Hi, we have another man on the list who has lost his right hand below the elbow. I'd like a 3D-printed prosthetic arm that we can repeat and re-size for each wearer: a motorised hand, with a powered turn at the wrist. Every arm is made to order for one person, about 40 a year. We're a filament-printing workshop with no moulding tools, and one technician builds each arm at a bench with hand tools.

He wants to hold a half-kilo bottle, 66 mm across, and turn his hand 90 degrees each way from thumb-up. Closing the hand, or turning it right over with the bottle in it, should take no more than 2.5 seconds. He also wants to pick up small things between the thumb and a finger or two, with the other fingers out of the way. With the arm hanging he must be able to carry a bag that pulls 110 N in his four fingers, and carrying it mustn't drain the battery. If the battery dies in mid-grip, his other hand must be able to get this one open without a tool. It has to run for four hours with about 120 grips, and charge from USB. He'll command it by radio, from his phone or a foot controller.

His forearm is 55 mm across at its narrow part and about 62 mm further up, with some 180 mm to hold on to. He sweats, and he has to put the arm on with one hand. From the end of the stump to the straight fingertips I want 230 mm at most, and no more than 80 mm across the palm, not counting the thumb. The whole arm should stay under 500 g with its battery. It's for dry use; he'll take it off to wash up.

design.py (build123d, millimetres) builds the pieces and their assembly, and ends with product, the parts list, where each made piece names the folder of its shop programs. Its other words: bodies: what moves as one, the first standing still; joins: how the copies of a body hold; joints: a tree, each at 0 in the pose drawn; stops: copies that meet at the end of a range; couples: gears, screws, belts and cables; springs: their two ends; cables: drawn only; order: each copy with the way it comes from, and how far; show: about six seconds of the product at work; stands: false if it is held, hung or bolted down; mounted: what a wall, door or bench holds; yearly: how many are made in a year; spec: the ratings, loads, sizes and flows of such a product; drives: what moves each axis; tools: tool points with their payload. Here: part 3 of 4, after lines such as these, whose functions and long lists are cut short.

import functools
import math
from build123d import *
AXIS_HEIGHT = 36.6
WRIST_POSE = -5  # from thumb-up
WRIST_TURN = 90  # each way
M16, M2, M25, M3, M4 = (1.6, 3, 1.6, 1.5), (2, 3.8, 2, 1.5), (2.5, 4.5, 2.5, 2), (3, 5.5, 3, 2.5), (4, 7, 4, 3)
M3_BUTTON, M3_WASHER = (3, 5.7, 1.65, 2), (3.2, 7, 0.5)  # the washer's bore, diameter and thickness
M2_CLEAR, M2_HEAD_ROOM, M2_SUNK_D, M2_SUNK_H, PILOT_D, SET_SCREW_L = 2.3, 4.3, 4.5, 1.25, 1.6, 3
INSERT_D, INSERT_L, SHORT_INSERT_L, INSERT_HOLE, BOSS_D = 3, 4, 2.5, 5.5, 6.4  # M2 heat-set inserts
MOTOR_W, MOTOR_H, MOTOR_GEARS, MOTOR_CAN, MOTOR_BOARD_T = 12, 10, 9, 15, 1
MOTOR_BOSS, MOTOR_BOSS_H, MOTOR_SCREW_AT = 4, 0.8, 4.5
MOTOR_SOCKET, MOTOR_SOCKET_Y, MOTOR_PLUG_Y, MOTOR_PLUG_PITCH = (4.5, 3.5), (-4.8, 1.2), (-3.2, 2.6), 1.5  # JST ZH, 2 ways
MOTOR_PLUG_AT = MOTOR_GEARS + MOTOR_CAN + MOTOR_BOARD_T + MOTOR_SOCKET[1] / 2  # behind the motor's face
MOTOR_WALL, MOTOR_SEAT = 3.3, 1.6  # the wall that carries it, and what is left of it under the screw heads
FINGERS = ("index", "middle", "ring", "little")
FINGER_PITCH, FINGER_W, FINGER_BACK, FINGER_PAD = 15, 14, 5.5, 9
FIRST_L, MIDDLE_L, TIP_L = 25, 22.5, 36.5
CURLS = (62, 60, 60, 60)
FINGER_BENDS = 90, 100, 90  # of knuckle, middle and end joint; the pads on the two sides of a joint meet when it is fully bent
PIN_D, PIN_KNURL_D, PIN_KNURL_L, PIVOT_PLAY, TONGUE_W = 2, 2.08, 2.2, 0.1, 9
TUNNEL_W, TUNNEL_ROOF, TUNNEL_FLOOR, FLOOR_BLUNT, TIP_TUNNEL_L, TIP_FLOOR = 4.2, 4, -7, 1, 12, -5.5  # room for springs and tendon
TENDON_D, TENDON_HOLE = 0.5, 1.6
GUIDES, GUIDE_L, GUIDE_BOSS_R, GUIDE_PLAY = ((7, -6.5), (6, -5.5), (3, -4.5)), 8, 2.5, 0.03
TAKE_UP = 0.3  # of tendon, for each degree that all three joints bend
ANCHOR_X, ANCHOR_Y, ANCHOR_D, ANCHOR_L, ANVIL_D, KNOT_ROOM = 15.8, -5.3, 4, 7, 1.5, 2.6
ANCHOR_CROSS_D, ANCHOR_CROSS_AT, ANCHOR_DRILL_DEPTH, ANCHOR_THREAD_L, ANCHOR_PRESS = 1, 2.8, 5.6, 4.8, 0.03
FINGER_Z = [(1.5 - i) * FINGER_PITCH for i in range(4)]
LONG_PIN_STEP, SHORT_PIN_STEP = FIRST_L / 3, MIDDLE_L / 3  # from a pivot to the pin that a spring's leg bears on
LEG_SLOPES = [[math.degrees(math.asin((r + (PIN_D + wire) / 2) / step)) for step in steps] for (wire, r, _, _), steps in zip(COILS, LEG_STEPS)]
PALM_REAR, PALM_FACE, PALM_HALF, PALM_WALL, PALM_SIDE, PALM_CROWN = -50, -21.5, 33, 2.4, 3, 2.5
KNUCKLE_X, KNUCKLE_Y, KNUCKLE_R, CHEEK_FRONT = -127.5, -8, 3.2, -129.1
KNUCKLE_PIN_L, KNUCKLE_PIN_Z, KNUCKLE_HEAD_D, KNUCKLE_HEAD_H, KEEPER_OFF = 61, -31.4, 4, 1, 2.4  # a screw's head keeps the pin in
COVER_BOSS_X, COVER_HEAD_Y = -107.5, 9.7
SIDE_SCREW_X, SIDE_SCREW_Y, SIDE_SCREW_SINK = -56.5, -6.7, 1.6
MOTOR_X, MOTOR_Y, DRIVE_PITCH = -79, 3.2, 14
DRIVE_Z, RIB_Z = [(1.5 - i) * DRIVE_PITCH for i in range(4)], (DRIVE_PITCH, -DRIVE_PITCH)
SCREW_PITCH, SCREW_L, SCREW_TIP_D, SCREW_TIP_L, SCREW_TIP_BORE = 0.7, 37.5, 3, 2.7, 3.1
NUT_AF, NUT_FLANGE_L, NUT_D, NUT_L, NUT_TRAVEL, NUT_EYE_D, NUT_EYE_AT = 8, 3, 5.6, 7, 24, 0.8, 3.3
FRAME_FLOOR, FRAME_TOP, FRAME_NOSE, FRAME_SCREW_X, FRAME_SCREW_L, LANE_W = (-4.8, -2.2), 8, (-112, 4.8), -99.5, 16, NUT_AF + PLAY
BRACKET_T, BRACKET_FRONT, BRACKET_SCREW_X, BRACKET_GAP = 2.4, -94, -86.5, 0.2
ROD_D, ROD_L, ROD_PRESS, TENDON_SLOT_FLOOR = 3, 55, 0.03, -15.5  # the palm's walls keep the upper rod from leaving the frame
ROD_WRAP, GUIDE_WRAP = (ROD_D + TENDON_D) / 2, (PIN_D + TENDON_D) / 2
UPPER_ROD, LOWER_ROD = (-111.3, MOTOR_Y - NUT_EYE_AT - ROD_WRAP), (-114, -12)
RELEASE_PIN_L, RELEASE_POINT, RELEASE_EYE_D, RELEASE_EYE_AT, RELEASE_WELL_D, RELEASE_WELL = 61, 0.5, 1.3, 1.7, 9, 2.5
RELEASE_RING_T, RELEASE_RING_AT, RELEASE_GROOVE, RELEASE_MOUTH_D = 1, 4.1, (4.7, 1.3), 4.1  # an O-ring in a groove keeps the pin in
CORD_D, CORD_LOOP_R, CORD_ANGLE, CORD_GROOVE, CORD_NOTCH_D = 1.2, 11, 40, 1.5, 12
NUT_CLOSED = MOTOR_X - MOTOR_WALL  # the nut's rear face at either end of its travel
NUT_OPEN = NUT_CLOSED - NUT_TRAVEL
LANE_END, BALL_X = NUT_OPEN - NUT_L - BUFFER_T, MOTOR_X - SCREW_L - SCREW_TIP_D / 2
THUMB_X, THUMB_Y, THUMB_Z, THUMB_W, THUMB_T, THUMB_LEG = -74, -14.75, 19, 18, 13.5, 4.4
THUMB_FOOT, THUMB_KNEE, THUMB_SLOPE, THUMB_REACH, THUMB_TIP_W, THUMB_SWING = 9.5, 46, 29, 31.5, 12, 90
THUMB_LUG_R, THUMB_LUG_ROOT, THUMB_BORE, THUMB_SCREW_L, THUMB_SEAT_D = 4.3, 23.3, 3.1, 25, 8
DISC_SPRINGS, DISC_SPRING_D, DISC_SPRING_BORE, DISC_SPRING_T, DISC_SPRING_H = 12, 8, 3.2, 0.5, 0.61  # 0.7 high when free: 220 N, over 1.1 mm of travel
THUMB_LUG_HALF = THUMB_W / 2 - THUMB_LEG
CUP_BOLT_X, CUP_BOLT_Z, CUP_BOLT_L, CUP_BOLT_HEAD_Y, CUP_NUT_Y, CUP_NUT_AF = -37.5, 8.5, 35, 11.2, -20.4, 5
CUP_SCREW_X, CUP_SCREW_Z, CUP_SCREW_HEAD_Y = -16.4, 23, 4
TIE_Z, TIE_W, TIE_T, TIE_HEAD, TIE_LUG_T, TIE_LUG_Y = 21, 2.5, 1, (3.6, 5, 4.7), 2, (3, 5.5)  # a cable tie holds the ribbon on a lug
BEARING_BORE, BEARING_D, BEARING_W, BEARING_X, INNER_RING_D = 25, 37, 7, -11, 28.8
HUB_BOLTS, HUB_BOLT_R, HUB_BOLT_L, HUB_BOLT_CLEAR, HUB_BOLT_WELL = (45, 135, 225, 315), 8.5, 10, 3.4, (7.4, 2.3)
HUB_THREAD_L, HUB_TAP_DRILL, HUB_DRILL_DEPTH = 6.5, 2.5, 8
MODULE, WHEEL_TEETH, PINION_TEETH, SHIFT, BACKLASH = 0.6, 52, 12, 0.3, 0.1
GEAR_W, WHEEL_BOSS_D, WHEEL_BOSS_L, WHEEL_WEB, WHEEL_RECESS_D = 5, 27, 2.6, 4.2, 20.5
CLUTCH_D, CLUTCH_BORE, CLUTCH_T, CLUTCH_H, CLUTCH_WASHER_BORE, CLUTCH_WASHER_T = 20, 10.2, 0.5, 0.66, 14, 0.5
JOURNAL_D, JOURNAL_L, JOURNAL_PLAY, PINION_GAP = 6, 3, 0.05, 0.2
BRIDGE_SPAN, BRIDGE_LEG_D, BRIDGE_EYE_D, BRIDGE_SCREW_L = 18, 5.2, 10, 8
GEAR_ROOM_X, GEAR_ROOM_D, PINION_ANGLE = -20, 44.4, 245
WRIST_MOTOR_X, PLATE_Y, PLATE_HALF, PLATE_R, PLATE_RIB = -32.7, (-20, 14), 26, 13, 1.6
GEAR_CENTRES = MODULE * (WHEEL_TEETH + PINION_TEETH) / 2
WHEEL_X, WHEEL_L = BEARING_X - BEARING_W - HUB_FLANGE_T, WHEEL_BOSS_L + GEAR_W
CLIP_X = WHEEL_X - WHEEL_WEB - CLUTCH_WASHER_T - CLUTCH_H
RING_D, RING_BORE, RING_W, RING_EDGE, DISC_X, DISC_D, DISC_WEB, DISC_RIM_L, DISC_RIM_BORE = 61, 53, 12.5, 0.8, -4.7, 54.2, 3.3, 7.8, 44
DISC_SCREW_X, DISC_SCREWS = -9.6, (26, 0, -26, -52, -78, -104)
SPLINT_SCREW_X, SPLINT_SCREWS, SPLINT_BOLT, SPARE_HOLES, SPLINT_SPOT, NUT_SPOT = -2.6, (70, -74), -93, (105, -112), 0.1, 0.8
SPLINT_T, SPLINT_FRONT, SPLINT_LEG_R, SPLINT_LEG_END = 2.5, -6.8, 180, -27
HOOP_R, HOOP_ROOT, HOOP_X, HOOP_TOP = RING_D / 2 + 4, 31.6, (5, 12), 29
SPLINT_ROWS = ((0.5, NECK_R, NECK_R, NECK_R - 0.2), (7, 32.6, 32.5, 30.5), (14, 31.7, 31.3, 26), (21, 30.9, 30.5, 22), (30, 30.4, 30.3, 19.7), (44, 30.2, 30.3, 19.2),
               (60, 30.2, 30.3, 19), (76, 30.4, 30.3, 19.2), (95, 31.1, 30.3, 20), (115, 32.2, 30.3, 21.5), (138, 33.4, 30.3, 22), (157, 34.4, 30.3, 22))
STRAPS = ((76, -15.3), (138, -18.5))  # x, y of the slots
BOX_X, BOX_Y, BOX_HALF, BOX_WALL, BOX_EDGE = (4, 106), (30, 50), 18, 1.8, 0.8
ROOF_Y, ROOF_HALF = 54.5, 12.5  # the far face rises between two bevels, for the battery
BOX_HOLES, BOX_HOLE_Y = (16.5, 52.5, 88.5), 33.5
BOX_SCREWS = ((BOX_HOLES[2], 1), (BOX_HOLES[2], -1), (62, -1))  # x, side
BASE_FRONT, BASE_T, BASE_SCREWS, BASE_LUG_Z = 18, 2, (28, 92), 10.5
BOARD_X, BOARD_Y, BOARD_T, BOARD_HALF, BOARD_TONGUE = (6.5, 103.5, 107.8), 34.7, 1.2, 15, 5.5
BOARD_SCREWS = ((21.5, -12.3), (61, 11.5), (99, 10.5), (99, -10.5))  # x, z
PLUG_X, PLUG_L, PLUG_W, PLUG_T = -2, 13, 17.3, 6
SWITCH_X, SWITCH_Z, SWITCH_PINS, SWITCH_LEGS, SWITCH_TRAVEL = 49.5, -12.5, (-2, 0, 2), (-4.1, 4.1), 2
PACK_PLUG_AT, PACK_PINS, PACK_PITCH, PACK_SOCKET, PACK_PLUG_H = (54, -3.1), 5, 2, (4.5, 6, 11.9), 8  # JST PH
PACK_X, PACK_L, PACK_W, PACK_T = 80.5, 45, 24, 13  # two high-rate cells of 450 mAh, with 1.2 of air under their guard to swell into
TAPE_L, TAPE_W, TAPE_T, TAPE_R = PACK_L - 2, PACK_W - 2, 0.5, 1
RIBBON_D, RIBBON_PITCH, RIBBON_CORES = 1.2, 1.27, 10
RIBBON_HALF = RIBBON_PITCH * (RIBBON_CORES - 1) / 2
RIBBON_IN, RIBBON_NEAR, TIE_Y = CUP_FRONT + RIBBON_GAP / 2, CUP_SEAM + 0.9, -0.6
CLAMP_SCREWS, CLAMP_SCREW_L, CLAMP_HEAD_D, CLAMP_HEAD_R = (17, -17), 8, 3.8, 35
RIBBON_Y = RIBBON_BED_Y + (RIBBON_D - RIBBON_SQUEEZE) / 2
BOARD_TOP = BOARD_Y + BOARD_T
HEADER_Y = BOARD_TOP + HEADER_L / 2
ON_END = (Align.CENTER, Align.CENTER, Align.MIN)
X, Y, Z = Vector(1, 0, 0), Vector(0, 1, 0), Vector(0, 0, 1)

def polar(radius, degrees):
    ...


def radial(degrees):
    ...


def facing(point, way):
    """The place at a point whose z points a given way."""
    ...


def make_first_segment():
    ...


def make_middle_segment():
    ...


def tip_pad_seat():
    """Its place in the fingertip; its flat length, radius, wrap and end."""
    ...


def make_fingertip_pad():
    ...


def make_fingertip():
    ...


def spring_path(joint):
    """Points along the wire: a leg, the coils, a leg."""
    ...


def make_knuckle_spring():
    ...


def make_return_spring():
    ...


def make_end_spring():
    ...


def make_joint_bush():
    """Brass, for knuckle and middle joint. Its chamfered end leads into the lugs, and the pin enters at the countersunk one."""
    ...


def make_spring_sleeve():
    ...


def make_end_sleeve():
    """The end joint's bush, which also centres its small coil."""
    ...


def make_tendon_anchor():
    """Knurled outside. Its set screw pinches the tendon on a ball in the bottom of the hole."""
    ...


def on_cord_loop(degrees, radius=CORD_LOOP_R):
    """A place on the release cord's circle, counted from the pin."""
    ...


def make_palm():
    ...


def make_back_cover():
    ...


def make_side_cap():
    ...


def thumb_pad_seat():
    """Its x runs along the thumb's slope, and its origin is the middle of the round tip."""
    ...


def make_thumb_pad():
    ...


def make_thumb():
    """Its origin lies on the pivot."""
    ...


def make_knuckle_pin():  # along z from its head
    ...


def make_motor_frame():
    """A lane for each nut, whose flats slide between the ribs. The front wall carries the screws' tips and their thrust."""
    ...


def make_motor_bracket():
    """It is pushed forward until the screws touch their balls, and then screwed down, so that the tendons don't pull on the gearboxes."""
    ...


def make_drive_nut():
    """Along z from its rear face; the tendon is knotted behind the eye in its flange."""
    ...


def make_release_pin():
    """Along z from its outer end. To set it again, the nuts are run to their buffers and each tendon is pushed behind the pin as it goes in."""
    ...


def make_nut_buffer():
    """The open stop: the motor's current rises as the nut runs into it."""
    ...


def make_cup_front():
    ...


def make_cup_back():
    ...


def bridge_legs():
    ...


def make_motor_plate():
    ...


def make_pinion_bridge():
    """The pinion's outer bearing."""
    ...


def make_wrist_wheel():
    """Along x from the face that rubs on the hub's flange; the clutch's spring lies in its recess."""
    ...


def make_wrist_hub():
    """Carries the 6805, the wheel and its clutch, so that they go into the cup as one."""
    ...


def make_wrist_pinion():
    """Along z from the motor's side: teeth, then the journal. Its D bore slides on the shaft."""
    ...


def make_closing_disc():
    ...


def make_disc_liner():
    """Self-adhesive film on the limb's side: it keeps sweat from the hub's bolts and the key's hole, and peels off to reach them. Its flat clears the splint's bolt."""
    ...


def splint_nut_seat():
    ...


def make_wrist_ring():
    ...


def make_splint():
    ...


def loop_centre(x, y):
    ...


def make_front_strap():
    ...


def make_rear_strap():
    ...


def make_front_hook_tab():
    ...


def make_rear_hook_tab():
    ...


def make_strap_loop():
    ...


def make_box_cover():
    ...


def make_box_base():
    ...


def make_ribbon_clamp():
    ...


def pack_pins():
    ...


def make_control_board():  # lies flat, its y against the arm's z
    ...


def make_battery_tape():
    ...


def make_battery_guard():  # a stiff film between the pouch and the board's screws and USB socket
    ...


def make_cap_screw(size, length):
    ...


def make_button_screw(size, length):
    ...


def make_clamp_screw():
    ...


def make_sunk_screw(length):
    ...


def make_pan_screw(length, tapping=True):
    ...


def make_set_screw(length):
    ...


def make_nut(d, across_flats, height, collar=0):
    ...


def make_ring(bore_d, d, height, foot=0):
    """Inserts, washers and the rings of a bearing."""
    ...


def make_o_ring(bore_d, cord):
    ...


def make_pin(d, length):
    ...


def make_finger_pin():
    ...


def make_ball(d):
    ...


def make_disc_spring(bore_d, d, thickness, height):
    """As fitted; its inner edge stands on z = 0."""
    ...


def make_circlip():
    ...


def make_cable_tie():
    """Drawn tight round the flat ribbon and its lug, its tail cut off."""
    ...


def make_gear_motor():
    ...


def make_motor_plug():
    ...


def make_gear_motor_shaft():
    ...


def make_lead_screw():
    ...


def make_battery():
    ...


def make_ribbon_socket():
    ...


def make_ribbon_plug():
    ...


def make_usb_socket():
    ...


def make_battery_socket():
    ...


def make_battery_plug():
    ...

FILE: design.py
def make_switch_body():
    with BuildPart() as body:
        with Locations(Location((0, 0, 2.2), (90, 0, 0))):
            Box(8.2, 4, 4.5)  # base
            with Locations((0, 0, 0.4)):
                Box(8.6, 4.4, 3.7)  # steel frame folded round it
            with Locations((0, 0, 2.25)):
                Box(SWITCH_TRAVEL + 2.2, 1.7, 2, mode=Mode.SUBTRACT)
        with Locations(*[(x, 0, -1.2) for x in SWITCH_PINS]):
            Box(0.6, 0.4, 4)
        with Locations(*[(x, 0, -1) for x in SWITCH_LEGS]):
            Box(0.3, 1.1, 4)
    return body.part


def make_switch_lever():
    with BuildPart() as lever:
        with Locations(Location((-SWITCH_TRAVEL / 2, 0, 2.2), (90, 0, 0))):
            with Locations((0, 0, 1.3)):
                Box(2, 1.5, 4.95, align=ON_END)
    return lever.part


# ---------------------------------------------------------------- places

ARM = Pos(0, 0, AXIS_HEIGHT)
HAND = ARM * Rot(WRIST_POSE, 0, 0)
BENDS = [Rot(0, 0, -curl) for curl in CURLS]
KNUCKLES = [HAND * Pos(KNUCKLE_X, KNUCKLE_Y, z) * Rot(0, 180, 0) for z in FINGER_Z]
FIRSTS = [at * bend for at, bend in zip(KNUCKLES, BENDS)]
MIDDLES = [at * Pos(FIRST_L, 0, 0) * bend for at, bend in zip(FIRSTS, BENDS)]
TIPS = [at * Pos(MIDDLE_L, 0, 0) * bend for at, bend in zip(MIDDLES, BENDS)]
LINKS = (FIRSTS, MIDDLES, TIPS)
SPRINGS = [[at * bend.inverse() * Rot(0, 0, slopes[0]) for at, bend in zip(links, BENDS)] for links, slopes in zip(LINKS, LEG_SLOPES)]  # by joint, then by finger
JOINT_BUSHES = [at * Rot(180, 0, 0) for at in FIRSTS] + MIDDLES  # the knuckle pin comes from the other side
GUIDE_PINS = [links[i] * Pos(*guide, -GUIDE_L / 2) for i in range(4) for links, guide in zip(LINKS, GUIDES)]
FINGER_PINS = [at[i] * Pos(k * step, 0, -FINGER_W / 2) for i in range(4) for at, step in ((FIRSTS, LONG_PIN_STEP), (MIDDLES, SHORT_PIN_STEP)) for k in (1, 2, 3)]
ANCHORS = [at * Plane((ANCHOR_X, ANCHOR_Y, 0), x_dir=X, z_dir=Y).location for at in TIPS]
FINGER_MOTORS = [HAND * Plane((MOTOR_X, MOTOR_Y, z), x_dir=Z, z_dir=-X).location for z in DRIVE_Z]
NUT_X = [NUT_OPEN + TAKE_UP * curl for curl in CURLS]
NUTS = [HAND * Plane((x, MOTOR_Y, z), x_dir=Y, z_dir=-X).location for x, z in zip(NUT_X, DRIVE_Z)]
RELEASE = HAND * Pos(*LOWER_ROD, -PALM_HALF) * Rot(0, 0, CORD_ANGLE - 90)
WRIST_MOTOR = HAND * Plane((WRIST_MOTOR_X, *polar(GEAR_CENTRES, PINION_ANGLE)), x_dir=-Y, z_dir=X).location
WHEEL_AT_MESH = PINION_ANGLE + WRIST_POSE  # where the wheel faces the pinion, whose gaps are turned to meet the wheel's teeth
WRIST_SHAFT = WRIST_MOTOR * Rot(0, 0, PINION_ANGLE + 180 / PINION_TEETH + WHEEL_AT_MESH % (360 / WHEEL_TEETH) * WHEEL_TEETH / PINION_TEETH)
PINION = WRIST_SHAFT * Pos(0, 0, MOTOR_WALL + PINION_GAP)
THUMB = HAND * Pos(THUMB_X, THUMB_Y, THUMB_Z)
THUMB_SPRINGS = THUMB * facing((THUMB_W / 2 + M3_WASHER[2], 0, 0), X)
BEARING = ARM * facing((BEARING_X, 0, 0), -X)
BOARD = ARM * Plane((0, BOARD_Y, 0), x_dir=X, z_dir=Y).location
SWITCH = ARM * Plane((SWITCH_X, BOARD_TOP, SWITCH_Z), x_dir=-X, z_dir=Y).location
TAPE = ARM * Plane((PACK_X, ROOF_Y - BOX_WALL, 0), x_dir=X, z_dir=-Y).location

# Each M2 screw that goes into an insert: its place, and how far below it the insert begins
FRAME_FIXINGS = [(HAND * facing((FRAME_SCREW_X, FRAME_TOP, z), Y), FRAME_TOP - FRAME_FLOOR[0]) for z in RIB_Z]
BRACKET_FIXINGS = [(HAND * facing((BRACKET_SCREW_X, FRAME_TOP + BRACKET_T, z), Y), BRACKET_T) for z in (0, *RIB_Z)]
COVER_FIXINGS = [(HAND * facing((COVER_BOSS_X, COVER_HEAD_Y, z), Y), COVER_HEAD_Y - FRAME_TOP) for z in RIB_Z]
SIDE_FIXINGS = [(HAND * facing((SIDE_SCREW_X, SIDE_SCREW_Y, s * (PALM_HALF - SIDE_SCREW_SINK)), s * Z), PALM_SIDE - SIDE_SCREW_SINK + 0.02) for s in (1, -1)]
CUP_FIXINGS = [(HAND * facing((CUP_SCREW_X, CUP_SCREW_HEAD_Y, s * CUP_SCREW_Z), Y), CUP_SCREW_HEAD_Y) for s in (1, -1)]
DISC_FIXINGS = [(ARM * facing(X * DISC_SCREW_X + radial(a) * RING_D / 2, radial(a)), (RING_D - DISC_D) / 2 + 0.05) for a in DISC_SCREWS]
BASE_FIXINGS = [(ARM * facing((x, SPLINT_ROWS[-1][2] - SPLINT_T, 0), -Y), BOX_Y[0] - SPLINT_ROWS[-1][2] + SPLINT_T) for x in BASE_SCREWS]
BOARD_FIXINGS = [(ARM * facing((x, BOARD_TOP, z), Y), BOARD_T) for x, z in BOARD_SCREWS]
BOX_FIXINGS = [(ARM * facing((x, BOX_HOLE_Y, s * BOX_HALF), s * Z), BOX_WALL + 0.05) for x, s in BOX_SCREWS]
INSERT_HOSTS = (("Palm", FRAME_FIXINGS), ("Motor frame", BRACKET_FIXINGS + COVER_FIXINGS), ("Cup front", CUP_FIXINGS), ("Closing disc", DISC_FIXINGS),
                ("Box base", BASE_FIXINGS + BOARD_FIXINGS + BOX_FIXINGS))
INSERTS = [(host, at * Pos(0, 0, -below)) for host, fixings in INSERT_HOSTS for at, below in fixings]
SPLINT_FIXINGS = [ARM * facing(X * SPLINT_SCREW_X + radial(a) * (HOOP_R - SPLINT_SPOT), radial(a)) for a in (*SPLINT_SCREWS, SPLINT_BOLT)]
CLAMP_FIXINGS = [ARM * facing(X * SPLINT_SCREW_X + radial(a) * CLAMP_HEAD_R, radial(a)) for a in CLAMP_SCREWS]
HUB_FIXINGS = [ARM * facing(X * (DISC_X - HUB_BOLT_WELL[1]) + radial(a) * HUB_BOLT_R, X) for a in HUB_BOLTS]

if __name__ == "__main__":
    first, middle, tip, bush = make_first_segment(), make_middle_segment(), make_fingertip(), make_joint_bush()
    knuckle_spring, spring, end_spring, spring_sleeve, end_sleeve = make_knuckle_spring(), make_return_spring(), make_end_spring(), make_spring_sleeve(), make_end_sleeve()
    anchor, pin, guide_pin, pad = make_tendon_anchor(), make_finger_pin(), make_pin(PIN_D, GUIDE_L), make_fingertip_pad()
    motor, lead_screw, plug, nut, buffer, loop = make_gear_motor(), make_lead_screw(), make_motor_plug(), make_drive_nut(), make_nut_buffer(), make_strap_loop()
    motor_screw, board_screw, screw, long_screw, bolt = make_cap_screw(M16, 3), make_pan_screw(5, tapping=False), make_cap_screw(M2, 6), make_cap_screw(M2, 8), make_cap_screw(M25, CUP_BOLT_L)
    sunk_screw, set_screw, tapping_screw, bridge_screw, frame_screw = make_sunk_screw(6), make_set_screw(SET_SCREW_L), make_pan_screw(8), make_pan_screw(BRIDGE_SCREW_L), make_cap_screw(M2, FRAME_SCREW_L)
    ball, thrust_ball, disc_spring = make_ball(ANVIL_D), make_ball(SCREW_TIP_D), make_disc_spring(DISC_SPRING_BORE, DISC_SPRING_D, DISC_SPRING_T, DISC_SPRING_H)
    insert, short_insert, cup_nut = make_ring(M2[0], INSERT_D, INSERT_L, -INSERT_L), make_ring(M2[0], INSERT_D, SHORT_INSERT_L, -SHORT_INSERT_L), make_nut(M25[0], CUP_NUT_AF, 2, 0.75)
    hub_bolt, hub_washer, clamp_screw = make_button_screw(M3_BUTTON, HUB_BOLT_L), make_ring(*M3_WASHER), make_clamp_screw()
    assembly = Compound(children=[
        ARM * make_splint(),  # Splint-1
        ARM * make_wrist_ring(),  # Wrist ring-1
        ARM * make_closing_disc(),  # Closing disc-1
        ARM * Plane(X * DISC_X, x_dir=radial(SPLINT_BOLT), z_dir=X).location * make_disc_liner(),  # Disc liner-1
        ARM * make_wrist_hub(),  # Wrist hub-1
        *[at * Pos(0, 0, M3_WASHER[2]) * hub_bolt for at in HUB_FIXINGS],  # Hub bolt
        *[at * hub_washer for at in HUB_FIXINGS],  # Hub washer
        ARM * Pos(WHEEL_X, 0, 0) * make_wrist_wheel(),  # Wrist wheel-1
        ARM * facing((WHEEL_X - WHEEL_WEB, 0, 0), -X) * make_ring(CLUTCH_WASHER_BORE, CLUTCH_D, CLUTCH_WASHER_T),  # Clutch washer-1
        ARM * facing((CLIP_X, 0, 0), X) * make_disc_spring(CLUTCH_BORE, CLUTCH_D, CLUTCH_T, CLUTCH_H),  # Clutch spring-1
        ARM * facing((CLIP_X, 0, 0), -X) * make_circlip(),  # Circlip-1
        BEARING * make_ring(BEARING_BORE, INNER_RING_D, BEARING_W),  # Bearing inner ring-1
        BEARING * make_ring(INNER_RING_D + 0.2, BEARING_D, BEARING_W),  # Bearing outer ring-1
        HAND * make_cup_front(),  # Cup front-1
        HAND * make_cup_back(),  # Cup back-1
        HAND * make_motor_plate(),  # Motor plate-1
        WRIST_MOTOR * make_gear_motor(),  # Wrist motor-1
        WRIST_SHAFT * make_gear_motor_shaft(),  # Wrist motor shaft-1
        PINION * make_wrist_pinion(),  # Wrist pinion-1
        HAND * make_pinion_bridge(),  # Pinion bridge-1
        *[HAND * facing(X * WRIST_MOTOR_X + leg, -X) * bridge_screw for leg in bridge_legs()],  # Bridge screw
        HAND * make_palm(),  # Palm-1
        HAND * make_back_cover(),  # Back cover-1
        HAND * make_side_cap(),  # Side cap-1
        THUMB * make_thumb(),  # Thumb-1
        THUMB * thumb_pad_seat().location * make_thumb_pad(),  # Thumb pad-1
        THUMB_SPRINGS * Pos(0, 0, DISC_SPRINGS * DISC_SPRING_H) * make_cap_screw(M3, THUMB_SCREW_L),  # Thumb screw-1
        THUMB * facing((THUMB_W / 2, 0, 0), X) * make_ring(*M3_WASHER),  # Thumb washer-1
        *[THUMB_SPRINGS * Pos(0, 0, (k + k % 2) * DISC_SPRING_H) * Rot(180 * (k % 2), 0, 0) * disc_spring for k in range(DISC_SPRINGS)],  # Thumb spring
        THUMB * Plane((4.4 - THUMB_LUG_HALF, 0, 0), x_dir=Y, z_dir=-X).location * make_nut(3, 5.5, 2.4, 1.6),  # Lock nut-1
        HAND * make_motor_frame(),  # Motor frame-1
        HAND * make_motor_bracket(),  # Motor bracket-1
        HAND * Pos(*UPPER_ROD, -ROD_L / 2) * make_pin(ROD_D, ROD_L),  # Guide rod-1
        RELEASE * make_release_pin(),  # Release pin-1
        RELEASE * Pos(0, 0, RELEASE_RING_AT) * make_o_ring(ROD_D, RELEASE_RING_T),  # Release ring-1
        *[at * motor for at in FINGER_MOTORS],  # Finger motor
        *[at * lead_screw for at in FINGER_MOTORS],  # Finger motor shaft
        *[at * nut for at in NUTS],  # Drive nut
        *[HAND * facing((LANE_END, MOTOR_Y, z), X) * buffer for z in DRIVE_Z],  # Nut buffer
        *[HAND * Pos(BALL_X, MOTOR_Y, z) * thrust_ball for z in DRIVE_Z],  # Thrust ball
        *[at * plug for at in (*FINGER_MOTORS, WRIST_MOTOR)],  # Motor plug
        *[at * Pos(x, 0, MOTOR_SEAT) * motor_screw for at in (*FINGER_MOTORS, WRIST_MOTOR) for x in (MOTOR_SCREW_AT, -MOTOR_SCREW_AT)],  # Motor screw
        HAND * Pos(KNUCKLE_X, KNUCKLE_Y, KNUCKLE_PIN_Z) * make_knuckle_pin(),  # Knuckle pin-1
        HAND * facing((KNUCKLE_X + KEEPER_OFF, KNUCKLE_Y + KEEPER_OFF, KNUCKLE_PIN_Z), -Z) * make_pan_screw(4),  # Keeper screw-1
        *[at * first for at in FIRSTS],  # First segment
        *[at * middle for at in MIDDLES],  # Middle segment
        *[at * tip for at in TIPS],  # Fingertip
        *[at * pin for at in FINGER_PINS],  # Finger pin
        *[at * tip_pad_seat()[0] * pad for at in TIPS],  # Fingertip pad
        *[at * guide_pin for at in GUIDE_PINS],  # Guide pin
        *[at * knuckle_spring for at in SPRINGS[0]],  # Knuckle spring
        *[at * spring for at in SPRINGS[1]],  # Return spring
        *[at * end_spring for at in SPRINGS[2]],  # End spring
        *[at * spring_sleeve for at in FIRSTS + MIDDLES],  # Spring sleeve
        *[at * bush for at in JOINT_BUSHES],  # Joint bush
        *[at * end_sleeve for at in TIPS],  # End sleeve
        *[at * anchor for at in ANCHORS],  # Tendon anchor
        *[at * Pos(0, 0, ANCHOR_CROSS_AT - (TENDON_D + ANVIL_D) / 2) * ball for at in ANCHORS],  # Anvil ball
        *[at * Pos(0, 0, ANCHOR_CROSS_AT + TENDON_D / 2 + SET_SCREW_L) * set_screw for at in ANCHORS],  # Set screw
        HAND * Pos(RIBBON_IN, 0, TIE_Z) * make_cable_tie(),  # Ribbon tie-1
        *[HAND * facing((CUP_BOLT_X, CUP_BOLT_HEAD_Y, z), Y) * bolt for z in (CUP_BOLT_Z, -CUP_BOLT_Z)],  # Cup bolt
        *[HAND * Plane((CUP_BOLT_X, CUP_NUT_Y, z), x_dir=X, z_dir=-Y).location * cup_nut for z in (CUP_BOLT_Z, -CUP_BOLT_Z)],  # Cup nut
        *[at * insert for _, at in INSERTS],  # Insert
        *[at * Pos(0, 0, -below) * short_insert for at, below in SIDE_FIXINGS],  # Short insert
        *[at * screw for at, _ in BRACKET_FIXINGS + COVER_FIXINGS + SIDE_FIXINGS + BOX_FIXINGS],  # Screw
        *[at * long_screw for at, _ in CUP_FIXINGS],  # Long screw
        *[at * frame_screw for at, _ in FRAME_FIXINGS],  # Frame screw
        *[at * tapping_screw for at in SPLINT_FIXINGS[:-1]],  # Splint screw
        SPLINT_FIXINGS[-1] * make_cap_screw(M2, 10),  # Splint bolt-1
        ARM * splint_nut_seat().location * make_nut(M2[0], 4, 1.6),  # Splint nut-1
        *[at * sunk_screw for at, _ in DISC_FIXINGS + BASE_FIXINGS],  # Sunk screw
        *[at * board_screw for at, _ in BOARD_FIXINGS],  # Board screw
        ARM * make_box_base(),  # Box base-1
        ARM * make_box_cover(),  # Box cover-1
        BOARD * make_control_board(),  # Control board-1
        ARM * make_ribbon_socket(),  # Ribbon socket-1
        ARM * make_ribbon_plug(),  # Ribbon plug-1
        ARM * make_ribbon_clamp(),  # Ribbon clamp-1
        *[at * clamp_screw for at in CLAMP_FIXINGS],  # Clamp screw
        ARM * make_usb_socket(),  # USB socket-1
        SWITCH * make_switch_body(),  # Main switch-1
        SWITCH * make_switch_lever(),  # Switch lever-1
        ARM * make_battery_socket(),  # Battery socket-1
        ARM * make_battery_plug(),  # Battery plug-1
        TAPE * make_battery_tape(),  # Battery tape-1
        TAPE * Pos(0, 0, TAPE_T + PACK_T) * make_battery_guard(),  # Battery guard-1
        TAPE * Pos(0, 0, TAPE_T) * make_battery(),  # Battery-1
        ARM * make_front_strap(),  # Front strap-1
        ARM * make_front_hook_tab(),  # Front hook tab-1
        ARM * Pos(loop_centre(*STRAPS[0])) * loop,  # Front loop-1
        ARM * make_rear_strap(),  # Rear strap-1
        ARM * make_rear_hook_tab(),  # Rear hook tab-1
        ARM * Pos(loop_centre(*STRAPS[1])) * loop,  # Rear loop-1
    ])


# ---------------------------------------------------------------- the product

def point(place, *at):
    return [round(v, 3) for v in (place * Pos(*at)).position]


def way(place, *along):
    return [round(b - a, 4) for a, b in zip(place.position, (place * Pos(*along)).position)]


def copies(name, first, last):
    return [f"{name}-{n}" for n in range(first, last + 1)]


def inserts(host):
    return [f"Insert-{n}" for n, (name, _) in enumerate(INSERTS, 1) if name == host]


def made(name, material, finish, **more):
    return {name: {"folder": name.lower().replace(" ", "_"), "material": material, "finish": finish, **more}}


def printed(name, colour):
    return made(name, "PETG", colour)


RED, BLACK, WHITE, YELLOW, RED_RUBBER = "#a3202e plastic", "#1d1e21 plastic", "#efede8 plastic", "#ecd20c plastic", "#a3202e rubber"
SPRING_NAMES = ("Knuckle spring", "Return spring", "End spring")
FINGER_UNIT = "micro metal gear motor N20 high power, 30:1, 6 V, 1000 rpm, 0.056 N m and 1.6 A at stall, with M4 lead screw and JST ZH socket"
WRIST_UNIT = "micro metal gear motor N20 high power, 380:1, 6 V, 84 rpm, 0.54 N m and 1.6 A at stall, with JST ZH socket"
SWITCH_UNIT = "slide switch SPDT, 8.6 x 4.4, 2 mm travel, lever 4, right angle"
FRONT_STRAP_UNIT, REAR_STRAP_UNIT = "hook-and-loop cinch strap with loop, 23 x 170", "hook-and-loop cinch strap with loop, 23 x 250"
MOTOR_THREADS = [{"male": False, "d": M16[0], "pitch": 0.35, "from": [x, 0, 0], "to": [x, 0, -1.5]} for x in (MOTOR_SCREW_AT, -MOTOR_SCREW_AT)]

pieces = {
    **printed("Splint", WHITE), **printed("Wrist ring", YELLOW), **printed("Closing disc", WHITE),
    **printed("Cup front", WHITE), **printed("Cup back", WHITE), **printed("Motor plate", WHITE), **printed("Pinion bridge", WHITE),
    **printed("Palm", BLACK), **printed("Back cover", BLACK), **printed("Side cap", "#26272b plastic"), **printed("Motor frame", WHITE), **printed("Motor bracket", WHITE),
    **printed("Thumb", RED), **printed("First segment", RED), **printed("Middle segment", RED), **printed("Fingertip", RED), **printed("Spring sleeve", RED), **printed("End sleeve", RED),
    **printed("Box base", YELLOW), **printed("Box cover", YELLOW), **printed("Ribbon clamp", WHITE),
    **{key: entry for name in SPRING_NAMES for key, entry in made(name, "stainless spring steel 301", "stainless steel", flexible=True).items()},
    **made("Fingertip pad", "rubber NR", RED_RUBBER), **made("Thumb pad", "rubber NR", RED_RUBBER), **made("Nut buffer", "rubber NBR", "black rubber"),
    **made("Wrist hub", "aluminium 6061-T6", "aluminium",
           threads=[{"male": False, "d": M3[0], "pitch": 0.5, "from": [BEARING_X, *polar(HUB_BOLT_R, a)], "to": [BEARING_X - HUB_THREAD_L, *polar(HUB_BOLT_R, a)]} for a in HUB_BOLTS]),
    **made("Disc liner", "PET", WHITE), **made("Battery guard", "PET", WHITE),
    "Knuckle pin": {"folder": "knuckle_pin", "material": "stainless steel 304", "finish": "stainless steel"},
    **made("Release pin", "stainless steel 304", "stainless steel"), **made("Joint bush", "brass C360", "brass"),

    **made("Drive nut", "brass C360", "brass", threads=[{"male": False, "d": M4[0], "pitch": SCREW_PITCH, "from": [0, 0, 0], "to": [0, 0, NUT_L]}]),  # greased
    "Tendon anchor": {"folder": "tendon_anchor", "material": "brass C360", "finish": "brass",
                      "threads": [{"male": False, "d": M2[0], "pitch": 0.4, "from": [0, 0, ANCHOR_L], "to": [0, 0, ANCHOR_L - ANCHOR_THREAD_L]}]},
    "Wrist wheel": {"folder": "wrist_wheel", "material": "acetal (POM)", "finish": "white plastic"},
    "Wrist pinion": {"folder": "wrist_pinion", "material": "brass C360", "finish": "brass"},
    "Control board": {"folder": "control_board", "material": "FR4", "finish": "green plastic"},
    "Battery tape": {"folder": "battery_tape", "material": "foam", "finish": "black foam"},
    "Bearing inner ring": {"bought": "BEARING 6805", "grams": 8},
    "Bearing outer ring": {"bought": "BEARING 6805", "grams": 14},
    "Finger motor": {"bought": FINGER_UNIT, "material": "steel", "finish": "zinc steel", "grams": 9, "threads": MOTOR_THREADS},
    "Finger motor shaft": {"bought": FINGER_UNIT, "material": "steel", "finish": "steel", "grams": 3.8,
                           "threads": [{"male": True, "d": M4[0], "pitch": SCREW_PITCH, "from": [0, 0, SCREW_L - SCREW_TIP_L], "to": [0, 0, MOTOR_BOSS_H + 0.2]}]},
    "Wrist motor": {"bought": WRIST_UNIT, "material": "steel", "finish": "zinc steel", "grams": 9, "threads": MOTOR_THREADS},
    "Wrist motor shaft": {"bought": WRIST_UNIT, "material": "steel", "finish": "steel", "grams": 1.5},
    "Finger pin": {"bought": "knurled hinge pin for plastics 2 x 14, hardened, knurl 2.15 at one end", "material": "stainless steel 420", "finish": "blackened steel", "grams": 0.34},
    "Keeper screw": {"bought": "TAPPING 2x4", "finish": "blackened steel"},
    "Guide rod": {"bought": "ISO2338 3x55"},
    "Release ring": {"bought": "ORING 3x1"},
    "Guide pin": {"bought": "ISO2338 2x8"},
    "Anvil ball": {"bought": "BALL 1.5"},
    "Thrust ball": {"bought": "BALL 3"},
    "Motor plug": {"bought": "JST ZH plug, 2 ways, keyed, 1 A a pin", "material": "PA66", "finish": "white plastic", "grams": 0.07},
    "Clutch spring": {"bought": "disc spring DIN 2093 C, 20 x 10.2 x 0.5, 254 N", "material": "spring steel 51CrV4", "finish": "phosphated, dark grey", "grams": 0.91, "flexible": True},
    "Clutch washer": {"bought": "shim ring 14 x 20 x 0.5, steel, DIN 988", "material": "steel", "finish": "steel", "grams": 0.63},
    "Circlip": {"bought": "shaft circlip DIN 471 10 x 1, groove 9.6 x 1.1", "material": "spring steel", "finish": "blackened spring steel", "grams": 0.427},
    "Ribbon tie": {"bought": "nylon tie wrap, 2.5 wide, 80 N, closed round a flat cable", "material": "PA66", "finish": "black plastic", "grams": 0.15},
    "Thumb spring": {"bought": "disc spring 8 x 3.2 x 0.5, 0.7 high, 357 N", "material": "spring steel", "finish": "steel", "grams": 0.17},
    "Thumb screw": {"bought": "ISO4762 M3x25"},
    "Thumb washer": {"bought": "ISO7089 M3"},
    "Lock nut": {"bought": "ISO10511 M3"},
    "Motor screw": {"bought": "ISO4762 M1.6x3"},  # these three go in with a drop of thread locker
    "Set screw": {"bought": "ISO4026 M2x3"},
    "Hub bolt": {"bought": "ISO7380 M3x10"},
    "Hub washer": {"bought": "ISO7089 M3"},
    "Bridge screw": {"bought": "TAPPING 2x8"},
    "Cup bolt": {"bought": "ISO4762 M2.5x35"},
    "Cup nut": {"bought": "ISO10511 M2.5"},
    "Insert": {"bought": "INSERT M2x4"},
    "Short insert": {"bought": "INSERT M2x2.5"},
    "Screw": {"bought": "ISO4762 M2x6", "finish": "blackened steel"},
    "Long screw": {"bought": "ISO4762 M2x8"},
    "Frame screw": {"bought": "ISO4762 M2x16"},
    "Splint screw": {"bought": "TAPPING 2x8", "finish": "blackened steel"},
    "Clamp screw": {"bought": "countersunk thread-forming screw for plastics 2 x 8, cross recess", "material": "steel", "finish": "zinc steel", "grams": 0.2,
                    "threads": [{"male": True, "d": M2[0], "pitch": -0.9, "from": [0, 0, -1], "to": [0, 0, -CLAMP_SCREW_L]}]},
    "Splint bolt": {"bought": "ISO4762 M2x10", "finish": "blackened steel"},
    "Splint nut": {"bought": "ISO4032 M2", "finish": "blackened steel"},  # with thread locker
    "Sunk screw": {"bought": "ISO10642 M2x6"},
    "Board screw": {"bought": "ISO7045 M2x5"},
    "Battery": {"bought": "lithium polymer pack 2S, 7.4 V, 450 mAh, 20 C, cells 45 x 24 x 13, with protection board, cell balancer and 10 k thermistor",
                "material": "foil pouch, lithium polymer", "finish": "blue plastic", "grams": 31},
    "Battery socket": {"bought": "JST PH socket, 5 ways, upright, keyed, 2 A a pin", "material": "PA66", "finish": "white plastic", "grams": 0.3},
    "Battery plug": {"bought": "JST PH plug, 5 ways, keyed, 2 A a pin", "material": "PA66", "finish": "white plastic", "grams": 0.3},
    "Ribbon socket": {"bought": "box header 2 x 5, 2.54 mm, right angle, keyed, 3 A", "material": "PBT", "finish": "black plastic", "grams": 1.6},
    "Ribbon plug": {"bought": "IDC ribbon plug 2 x 5, 2.54 mm, keyed, with strain relief, 1.5 A", "material": "PBT", "finish": "black plastic", "grams": 1.7},
    "USB socket": {"bought": "USB Micro-B socket for boards", "material": "stainless steel", "finish": "stainless steel", "grams": 0.3},
    "Main switch": {"bought": SWITCH_UNIT, "material": "zinc steel", "finish": "zinc steel", "grams": 0.37},
    "Switch lever": {"bought": SWITCH_UNIT, "material": "pom", "finish": "black plastic", "grams": 0.04},
    **{f"{where} {name}": {"bought": unit, "material": material, "finish": finish, "grams": grams, "flexible": name != "loop"}
       for where, unit in (("Front", FRONT_STRAP_UNIT), ("Rear", REAR_STRAP_UNIT))
       for name, material, finish, grams in (("strap", "fabric", "#a5101f fabric", 2.6), ("hook tab", "fabric", "black fabric", 0.6), ("loop", "acetal (POM)", "#2b2d30 plastic", 0.8))},
}

WRIST_RANGE = [-WRIST_TURN - WRIST_POSE, WRIST_TURN - WRIST_POSE]
SEGMENTS = ("first", "middle", "tip")

bodies = {
    "forearm": ["Splint-1"],
    "hand": ["Cup front-1", "Cup back-1", "Bearing outer ring-1", "Motor plate-1", "Wrist motor-1", "Pinion bridge-1", "Palm-1", "Back cover-1", "Side cap-1", "Thumb screw-1", "Lock nut-1", "Ribbon tie-1",
             *copies("Thumb spring", 1, DISC_SPRINGS), "Motor frame-1", "Motor bracket-1", "Knuckle pin-1", "Keeper screw-1", "Guide rod-1", "Release ring-1",
             *inserts("Palm"), *inserts("Motor frame"), *inserts("Cup front"),
             *[copy for name, count in (("Finger motor", 4), ("Nut buffer", 4), ("Thrust ball", 4), ("Motor plug", 5), ("Motor screw", 10), ("Cup bolt", 2), ("Cup nut", 2),
                                        ("Short insert", 2), ("Screw", 7), ("Long screw", 2), ("Frame screw", 2), ("Bridge screw", 2)) for copy in copies(name, 1, count)]],
    "pinion": ["Wrist motor shaft-1", "Wrist pinion-1"],
    "thumb": ["Thumb-1", "Thumb pad-1", "Thumb washer-1"],
    "switch": ["Switch lever-1"],
    "release pin": ["Release pin-1"],
}
joins = [
    *[[f"Insert-{n}", f"{host}-1", "press"] for n, (host, _) in enumerate(INSERTS, 1)],  # knurled and melted in
    ["Disc liner-1", "Closing disc-1", "glue"], *[[copy, "Back cover-1", "press"] for copy in copies("Short insert", 1, 2)],
    ["Side cap-1", "Palm-1", "glue"], ["Guide rod-1", "Motor frame-1", "press"], ["Thumb pad-1", "Thumb-1", "glue"],
    ["Bearing inner ring-1", "Wrist hub-1", "press"], ["Circlip-1", "Wrist hub-1", "snap"], ["Ribbon tie-1", "Cup back-1", "tie"],
    *[[f"{part}-1", "Control board-1", "solder"] for part in ("Ribbon socket", "USB socket", "Battery socket", "Main switch")],
    *[[plug, motor, "press"] for plug, motor in zip(copies("Motor plug", 1, 5), (*copies("Finger motor", 1, 4), "Wrist motor-1"))],
    ["Ribbon plug-1", "Ribbon socket-1", "press"], ["Battery plug-1", "Battery socket-1", "press"],  # held by their contacts' springs, and pulled by hand
    ["Battery tape-1", "Box cover-1", "glue"], ["Battery-1", "Battery tape-1", "glue"], ["Battery guard-1", "Battery-1", "glue"],
    ["Front strap-1", "Splint-1", "tie"], ["Rear strap-1", "Splint-1", "tie"],  # threaded through slots and closed on their own hooks
]
joints = [
    {"name": "wrist", "type": "hinge", "on": "forearm", "moves": "hand", "at": point(BEARING, 0, 0, BEARING_W / 2), "axis": [1, 0, 0], "range": WRIST_RANGE},
    {"name": "wrist motor", "type": "hinge", "on": "hand", "moves": "pinion", "at": point(WRIST_MOTOR, 0, 0, 0), "axis": [1, 0, 0]},
    {"name": "thumb", "type": "hinge", "on": "hand", "moves": "thumb", "at": point(THUMB, 0, 0, 0), "axis": [1, 0, 0], "range": [0, THUMB_SWING],
     "after": {"index nut": -9, "middle nut": -9}, "holds_by": ["Thumb-1", "Palm-1"]},  # 0.3 N m of friction: 6 N at its tip
    {"name": "main switch", "type": "slide", "on": "forearm", "moves": "switch", "at": point(SWITCH, 0, 0, 2.2), "axis": way(SWITCH, 1, 0, 0), "range": [0, SWITCH_TRAVEL],
     "holds_by": ["Switch lever-1", "Main switch-1"]},
    {"name": "grip release", "type": "slide", "on": "hand", "moves": "release pin", "at": point(RELEASE, 0, 0, RELEASE_PIN_L / 2), "axis": way(RELEASE, 0, 0, -1), "range": [0, RELEASE_PIN_L],
     "comes_out": True, "lifted": True, "holds_by": ["Release ring-1", "Release pin-1"]},
]
couples = [{"follows": "wrist motor", "drive": "wrist", "ratio": WHEEL_TEETH / PINION_TEETH, "between": ["Wrist pinion-1", "Wrist wheel-1"]}]
# Wrist: 0.1 N m at the gearbox, and 0.18 at the current limit, times 52 / 12 less 8 %. The payload and the hand ask 0.3 N m
drives = [{"joint": "wrist", "by": ["Wrist motor-1", "Wrist motor shaft-1"], "rated": 0.4, "peak": 0.72, "speed": 116}]
stops = [*[{"joint": "thumb", "at": at, "between": ["Thumb-1", "Palm-1"]} for at in (0, THUMB_SWING)],
         *[{"joint": "wrist", "at": at, "between": ["Cup front-1", "Closing disc-1"]} for at in WRIST_RANGE]]
springs, tendons, finger_steps = [], [], []


def tendon(i, names):
    """From the nut's eye over the rod, the release pin and the three guide pins, and through the anchor. Its two knots aren't drawn"""
    in_hand = lambda place, *at: (HAND.inverse() * place * Pos(*at, 0)).position
    turns = [(f"{FINGERS[i]} nut", Vector(NUT_X[i], MOTOR_Y - NUT_EYE_AT, DRIVE_Z[i]), 0), ("hand", Vector(*UPPER_ROD, DRIVE_Z[i]), ROD_WRAP), ("hand", Vector(*LOWER_ROD, FINGER_Z[i]), -ROD_WRAP),
             *[(name, in_hand(links[i], *guide), GUIDE_WRAP) for name, links, guide in zip(names, LINKS, GUIDES)],
             *[(names[2], in_hand(TIPS[i], x, ANCHOR_Y + ANCHOR_CROSS_AT), 0) for x in (TIP_TUNNEL_L, ANCHOR_X + ANCHOR_D / 2 + 1)]]
    through = []
    for start, end in zip(turns, turns[1:]):  # each straight is tangent to two of them
        gap = end[1] - start[1]
        heading = math.degrees(math.atan2(gap.Y, gap.X) - math.asin((end[2] - start[2]) / math.hypot(gap.X, gap.Y)))
        for body, centre, radius in (start, end) if start[2] or not through else (end,):
            through.append([body, point(HAND, *(centre + Vector(*polar(radius, heading - 90)))), way(HAND, *polar(1, heading), 0)])
    return {"d": TENDON_D, "finish": "white polyethylene braid", "through": through}


for i, finger in enumerate(FINGERS):
    n, slide, screw_turn = i + 1, f"{finger} nut", f"{finger} motor"
    names = [f"{finger} {part}" for part in SEGMENTS]
    links = [f"First segment-{n}", f"Middle segment-{n}", f"Fingertip-{n}"]
    places = (FIRSTS[i], MIDDLES[i], TIPS[i])
    pins, guides = copies("Finger pin", 6 * i + 1, 6 * i + 6), copies("Guide pin", 3 * i + 1, 3 * i + 3)
    coils, sleeves = [f"{name}-{n}" for name in SPRING_NAMES], [f"Spring sleeve-{n}", f"Spring sleeve-{n + 4}"]
    bushes = [f"Joint bush-{n}", f"Joint bush-{n + 4}", f"End sleeve-{n}"]
    for k, more in enumerate(([sleeves[0], *pins[:3]], [sleeves[1], *pins[3:]], [f"Fingertip pad-{n}", f"Tendon anchor-{n}", f"Anvil ball-{n}", f"Set screw-{n}"])):
        bodies[names[k]] = [links[k], guides[k], coils[k], bushes[k], *more]
        joins += [[guides[k], links[k], "glue"], [bushes[k], links[k], "glue"]]
    bodies[slide], bodies[f"{finger} screw"] = [f"Drive nut-{n}"], [f"Finger motor shaft-{n}"]
    joins += [*[[pin, links[k // 3], "press"] for k, pin in enumerate(pins)], [f"Tendon anchor-{n}", links[2], "press"],
              [f"Fingertip pad-{n}", links[2], "glue"], [f"Nut buffer-{n}", "Motor frame-1", "glue"]]

    # An empty finger lies on the palm 2.5 mm before its nut reaches the bracket; that is the reserve for the tendon's stretch and its knots
    travel = [round(x - NUT_X[i], 2) for x in (NUT_OPEN, NUT_CLOSED)]
    joints += [{"name": slide, "type": "slide", "on": "hand", "moves": slide, "at": point(NUTS[i], 0, 0, 0), "axis": [1, 0, 0], "range": travel},
               {"name": screw_turn, "type": "hinge", "on": "hand", "moves": f"{finger} screw", "at": point(FINGER_MOTORS[i], 0, 0, 0), "axis": [-1, 0, 0]}]
    stops += [{"joint": slide, "at": at, "between": [f"Drive nut-{n}", other]} for at, other in zip(travel, (f"Nut buffer-{n}", "Motor bracket-1"))]
    couples.append({"follows": screw_turn, "drive": slide, "ratio": round(360 / SCREW_PITCH, 2), "between": [f"Finger motor shaft-{n}", f"Drive nut-{n}"]})
    # The nut's pull: 0.014 N m at the gearbox, and 0.026 at the current limit, with a fifth of the work left after the thread. A quarter of the pull is lost on rods and pins.
    drives.append({"joint": slide, "by": [f"Finger motor-{n}", f"Finger motor shaft-{n}"], "rated": 25, "peak": 46, "speed": 11.7})

    for k, (where, on, moves) in enumerate(zip(("knuckle", "middle joint", "end joint"), ("hand", *names), names)):
        joints.append({"name": f"{finger} {where}", "type": "hinge", "on": on, "moves": moves, "at": point(places[k], 0, 0, 0), "axis": way(HAND, 0, 0, 1), "range": [-CURLS[i], FINGER_BENDS[k] - CURLS[i]]})
        springs.append({"copy": coils[k], "from": [on, point(SPRINGS[k][i], *spring_path(k)[0])], "to": [moves, point(SPRINGS[k][i], *spring_path(k)[-1])]})
        # One tendon bends all three joints, which share its travel as the object lets them. Here they bend alike
        couples.append({"follows": f"{finger} {where}", "drive": slide, "ratio": round(1 / TAKE_UP, 3), "cable": True})
    tendons.append(tendon(i, names))

    across = way(HAND, 0, 0, 1)
    fit_tongue = [[{"put": [guides[k]], "from": way(HAND, 0, 0, -1), "travel": 14}, {"put": [coil], "from": way(places[k], -1, 0, 0), "travel": 25},
                   {"put": [bushes[k]], "from": way(HAND, 0, 0, 1 if k else -1), "travel": 14}] for k, coil in enumerate((f"@{names[0]} coil", f"@{names[1]} coil", coils[2]))]
    finger_steps += [
        *[{"group": f"{names[k]} coil", "steps": [{"put": [coils[k]]}, {"put": [sleeves[k]], "from": across, "travel": 8}]} for k in (0, 1)],
        *[{"group": names[k], "steps": [{"put": [links[k]]}, {"put": pins[3 * k:3 * k + 2], "from": across, "travel": 16}, *fit_tongue[k]]} for k in (0, 1)],
        {"group": finger, "steps": [
            {"put": [links[2]]},
            {"put": [f"Fingertip pad-{n}"], "from": way(TIPS[i] * Rot(0, 0, -45), 1, 0, 0), "travel": 10},
            {"put": [f"Tendon anchor-{n}"], "from": way(TIPS[i], 0, 1, 0), "travel": 16},
            {"put": [f"Anvil ball-{n}"], "from": way(TIPS[i], 0, 1, 0), "travel": 16},
            {"put": [f"Set screw-{n}"], "from": way(TIPS[i], 0, 1, 0), "travel": 16},  # tightened once the tendon is in, with the finger straight and the nut on its buffer
            *fit_tongue[2],
            *[step for k in (1, 0) for step in ({"put": [f"@{names[k]}"], "from": way(places[k] * Rot(0, 0, -15), -1, 0, 0), "travel": 30}, {"put": [pins[3 * k + 2]], "from": across, "travel": 16})]]}]

# The ribbon's two edges and the way it runs: out of the plug's strain relief, under the clamp, through a fold and a slack loop, over the cup to the gap behind the palm.
# The loop pays out the 30 mm more that it needs with the palm turned down
RIBBON_RUN = (
    ("forearm", ARM, (PLUG_X + 2.25, HEADER_Y - 2.6, RIBBON_HALF), (PLUG_X + 2.25, HEADER_Y - 2.6, -RIBBON_HALF), (0, -1, 0)),
    *[("forearm", ARM, (x, RIBBON_Y, RIBBON_HALF), (x, RIBBON_Y, -RIBBON_HALF), (-1, 0, 0)) for x in (PLUG_X - 2, SPLINT_FRONT)],
    *[("forearm", ARM, (x, y, z + RIBBON_HALF), (x - 2 * RIBBON_HALF, y, z - RIBBON_HALF), along)
      for x, y, z, along in ((-7.8, RIBBON_Y, 0, (-1, 0, 0)), (-11.4, 35.8, -0.8, (-0.5, 0.7, -0.5)), (-12.2, 37.8, -4.4, (0, 0, -1)))],
    *[("forearm", ARM, (x, *polar(r, angle)), (x - 2 * RIBBON_HALF, *polar(r, angle)), (0, *polar(1, angle + heading)))
      for x, r, angle, heading in ((-11, 41, -28, -90), (-10, 36.5, -35, 180), (-9, 32, -28, 90), (-8.3, 31.8, 0, 90))],
    ("forearm", ARM, (-14, 26, 20.5), (-20, 33, 13.5), (-0.55, -0.4, 0.7)),
    ("hand", HAND, (-23.5, 18, 30.5), (-27.5, 26.5, 24.5), (-0.8, -0.45, 0.45)),
    ("hand", HAND, (-33, 12, 33), (-37, 21.8, 28.8), (-0.85, -0.4, 0.35)),
    ("hand", HAND, (-43, 5.5, 36), (-45.5, 16.8, 36.8), (-0.9, -0.45, 0)),
    ("hand", HAND, (RIBBON_IN, RIBBON_NEAR, 30.5), (RIBBON_IN, RIBBON_NEAR + 2 * RIBBON_HALF, 30.5), (0, -0.1, -1)),
    ("hand", HAND, (RIBBON_IN, TIE_Y, TIE_Z + TIE_W / 2), (RIBBON_IN, TIE_Y + 2 * RIBBON_HALF, TIE_Z + TIE_W / 2), (0, 0, -1)),
    ("hand", HAND, (RIBBON_IN, TIE_Y, TIE_Z - TIE_W / 2), (RIBBON_IN, TIE_Y + 2 * RIBBON_HALF, TIE_Z - TIE_W / 2), (0, 0, -1)),
)


def ribbon_core(k):
    """Two cores go to each finger's motor, from the index down, and the last two to the wrist's. Each pair ends in a plug."""
    run = [[body, point(at, *(Vector(a) + (Vector(b) - Vector(a)) * k / (RIBBON_CORES - 1))), way(at, *along)] for body, at, a, b, along in RIBBON_RUN]
    y, off = TIE_Y + k * RIBBON_PITCH, MOTOR_PLUG_PITCH * (k % 2 - 0.5)
    if k < 8:
        x, z, top, bend, side = MOTOR_X + MOTOR_PLUG_AT, DRIVE_Z[k // 2], MOTOR_Y + MOTOR_PLUG_Y[1], 3.2 + off, 1 if k > 1 else -1
        if k < 2:
            tail = [((x + 2, y + 1, TIE_Z - 2 * bend + 1), (-0.7, 0.4, -0.6)), ((x, top, z - bend - 3.2), (0, 1, 0))]
        else:
            tail = [((RIBBON_IN, y, z + 11), (0, 0, -1))]
        tail += [((x, top + bend, z + side * 3.2), (0, 0, -side)), ((x, top, z - side * off), (0, -1, 0))]
    else:
        (my, mz), x = polar(GEAR_CENTRES, PINION_ANGLE), WRIST_MOTOR_X - MOTOR_PLUG_AT
        outside = mz - MOTOR_H / 2 - 1.4
        tail = [((RIBBON_IN, y, -12), (0, 0, -1)), ((RIBBON_IN + off, -1, outside), (0, -1, 0)), ((x + 4, my - off, outside), (-1, 0, 0)), ((x, my - off, mz - MOTOR_PLUG_Y[1]), (0, 0, 1))]
    return {"d": RIBBON_D, "finish": "#c4c4c0 plastic", "through": run + [["hand", point(HAND, *at), way(HAND, *along)] for at, along in tail]}


def release_cord():
    """A spliced loop through the pin's eye, pressed into its groove."""
    eye, groove = RELEASE_EYE_AT - PALM_HALF, CORD_GROOVE - CORD_D / 2 - PALM_HALF
    run = ((0, eye), *[(angle, groove) for angle in range(24, 360, 24)], (360, eye))
    return {"d": CORD_D, "finish": "red polyethylene braid",
            "through": [["hand", point(HAND, *(on_cord_loop(angle) + Z * z)), way(HAND, *polar(1, CORD_ANGLE + angle - 90), 0)] for angle, z in run]}


def battery_lead(k):
    """It loops past the grip button and over the switch, long enough to lay the cover aside and pull the plug."""
    z, out, home, turn = pack_pins()[k][1], (-8.7, -7.5, -1.7, -0.5, 0.7)[k], 1.1 * k - 14.4, 31 - 1.3 * k
    high, low = BOX_Y[1] - BOX_WALL - 1, BOARD_TOP + 5.3
    run = (((PACK_PLUG_AT[0], BOARD_TOP + PACK_PLUG_H - 0.5, z), (0, 1, 0)), ((PACK_PLUG_AT[0] - 4.5, high, out), (-1, 0, 0)), ((turn + 4, high, out), (-1, 0, 0)),
           ((turn, (high + low) / 2, (out + home) / 2), (0, low - high, home - out)), ((turn + 4, low, home), (1, 0, 0)), ((PACK_X - PACK_L / 2, low, home), (1, 0, 0)))
    return {"d": 1, "finish": ("red", "red", "white", "black", "black")[k] + " silicone", "through": [["forearm", point(ARM, *at), way(ARM, *along)] for at, along in run]}


def hand_way(*along):
    return way(HAND, *along)


def radial_steps(names, angles, travel):
    return [{"put": [name], "from": [round(v, 4) for v in radial(a)], "travel": travel} for name, a in zip(names, angles)]


def side_steps(names, place, sides):
    return [{"put": [name], "from": way(place, 0, 0, side), "travel": 12} for name, side in zip(names, sides)]


DORSAL, BOX_SIDES = hand_way(0, 1, 0), [side for _, side in BOX_SCREWS]
order = [
    *finger_steps,
    {"group": "motor row", "steps": [
        {"put": ["Motor bracket-1"]},
        *[{"put": [f"Finger motor-{n}", f"Finger motor shaft-{n}"], "from": [1, 0, 0], "travel": 42} for n in range(1, 5)],
        {"put": copies("Motor screw", 1, 8), "from": [-1, 0, 0], "travel": 40},
        {"put": copies("Drive nut", 1, 4), "from": [-1, 0, 0], "travel": 35}]},
    {"group": "finger drives", "steps": [
        {"put": ["Motor frame-1"]},
        {"put": inserts("Motor frame"), "from": DORSAL, "travel": 10},
        {"put": ["Guide rod-1"], "from": hand_way(0, 0, 1), "travel": 60},
        {"put": copies("Thrust ball", 1, 4), "from": [1, 0, 0], "travel": 40},
        {"put": copies("Nut buffer", 1, 4), "from": DORSAL, "travel": 12},
        {"put": ["@motor row"], "path": [[4, 0, 0], hand_way(0, 15, 0)]},
        {"put": copies("Screw", 1, 3), "from": DORSAL, "travel": 10}]},
    {"group": "thumb", "steps": [{"put": ["Thumb-1"]}, {"put": ["Thumb pad-1"], "from": way(THUMB * thumb_pad_seat().location, 0.9, -0.4, 0), "travel": 10}]},
    {"group": "thumb screw", "steps": [
        {"put": ["Thumb screw-1"]},
        *[{"put": [copy], "from": [-1, 0, 0], "travel": 25} for copy in (*reversed(copies("Thumb spring", 1, DISC_SPRINGS)), "Thumb washer-1")]]},
    {"group": "back", "steps": [{"put": ["Back cover-1"]}, *side_steps(copies("Short insert", 1, 2), HAND, (1, -1))]},
    {"group": "palm", "steps": [
        {"put": ["Palm-1"]},
        {"put": inserts("Palm"), "from": DORSAL, "travel": 30},
        {"put": ["Release ring-1"], "from": hand_way(0, 0, -1), "travel": 8},
        {"put": ["Release pin-1"], "from": hand_way(0, 0, -1), "travel": 65},
        {"put": ["Lock nut-1"], "path": [[-4.6, 0, 0], hand_way(0, -15, 0)]},
        *[{"put": [f"@{finger}"], "from": way(HAND * Rot(0, 0, 15), -1, 0, 0), "travel": 60} for finger in FINGERS],
        {"put": ["Knuckle pin-1"], "from": hand_way(0, 0, -1), "travel": 70},
        {"put": ["Keeper screw-1"], "from": hand_way(0, 0, -1), "travel": 10},
        {"put": ["Side cap-1"], "from": hand_way(0, 0, 1), "travel": 10},
        {"put": ["@thumb"], "from": hand_way(0, -1, 0), "travel": 18},
        {"put": ["@thumb screw"], "from": [1, 0, 0], "travel": 55},
        {"put": ["@finger drives"], "from": DORSAL, "travel": 45},
        {"put": copies("Frame screw", 1, 2), "from": DORSAL, "travel": 30}]},
    {"group": "clutch", "steps": [{"put": ["Wrist hub-1"]}, *[{"put": [copy], "from": [-1, 0, 0], "travel": 15} for copy in ("Wrist wheel-1", "Clutch washer-1", "Clutch spring-1", "Circlip-1")]]},
    {"group": "wrist drive", "steps": [
        {"put": ["Motor plate-1"]},
        {"put": ["Wrist motor-1", "Wrist motor shaft-1"], "from": [-1, 0, 0], "travel": 15},
        {"put": copies("Motor screw", 9, 10), "from": [1, 0, 0], "travel": 15},
        {"put": ["Wrist pinion-1"], "from": [1, 0, 0], "travel": 12},
        {"put": ["@clutch"], "from": [1, 0, 0], "travel": 15},
        {"put": ["Pinion bridge-1"], "from": [1, 0, 0], "travel": 20},
        {"put": copies("Bridge screw", 1, 2), "from": [-1, 0, 0], "travel": 40},
        {"put": ["Bearing inner ring-1", "Bearing outer ring-1"], "from": [1, 0, 0], "travel": 10}]},
    {"group": "disc", "steps": [{"put": ["Closing disc-1"]}, *radial_steps(inserts("Closing disc"), DISC_SCREWS, 10)]},
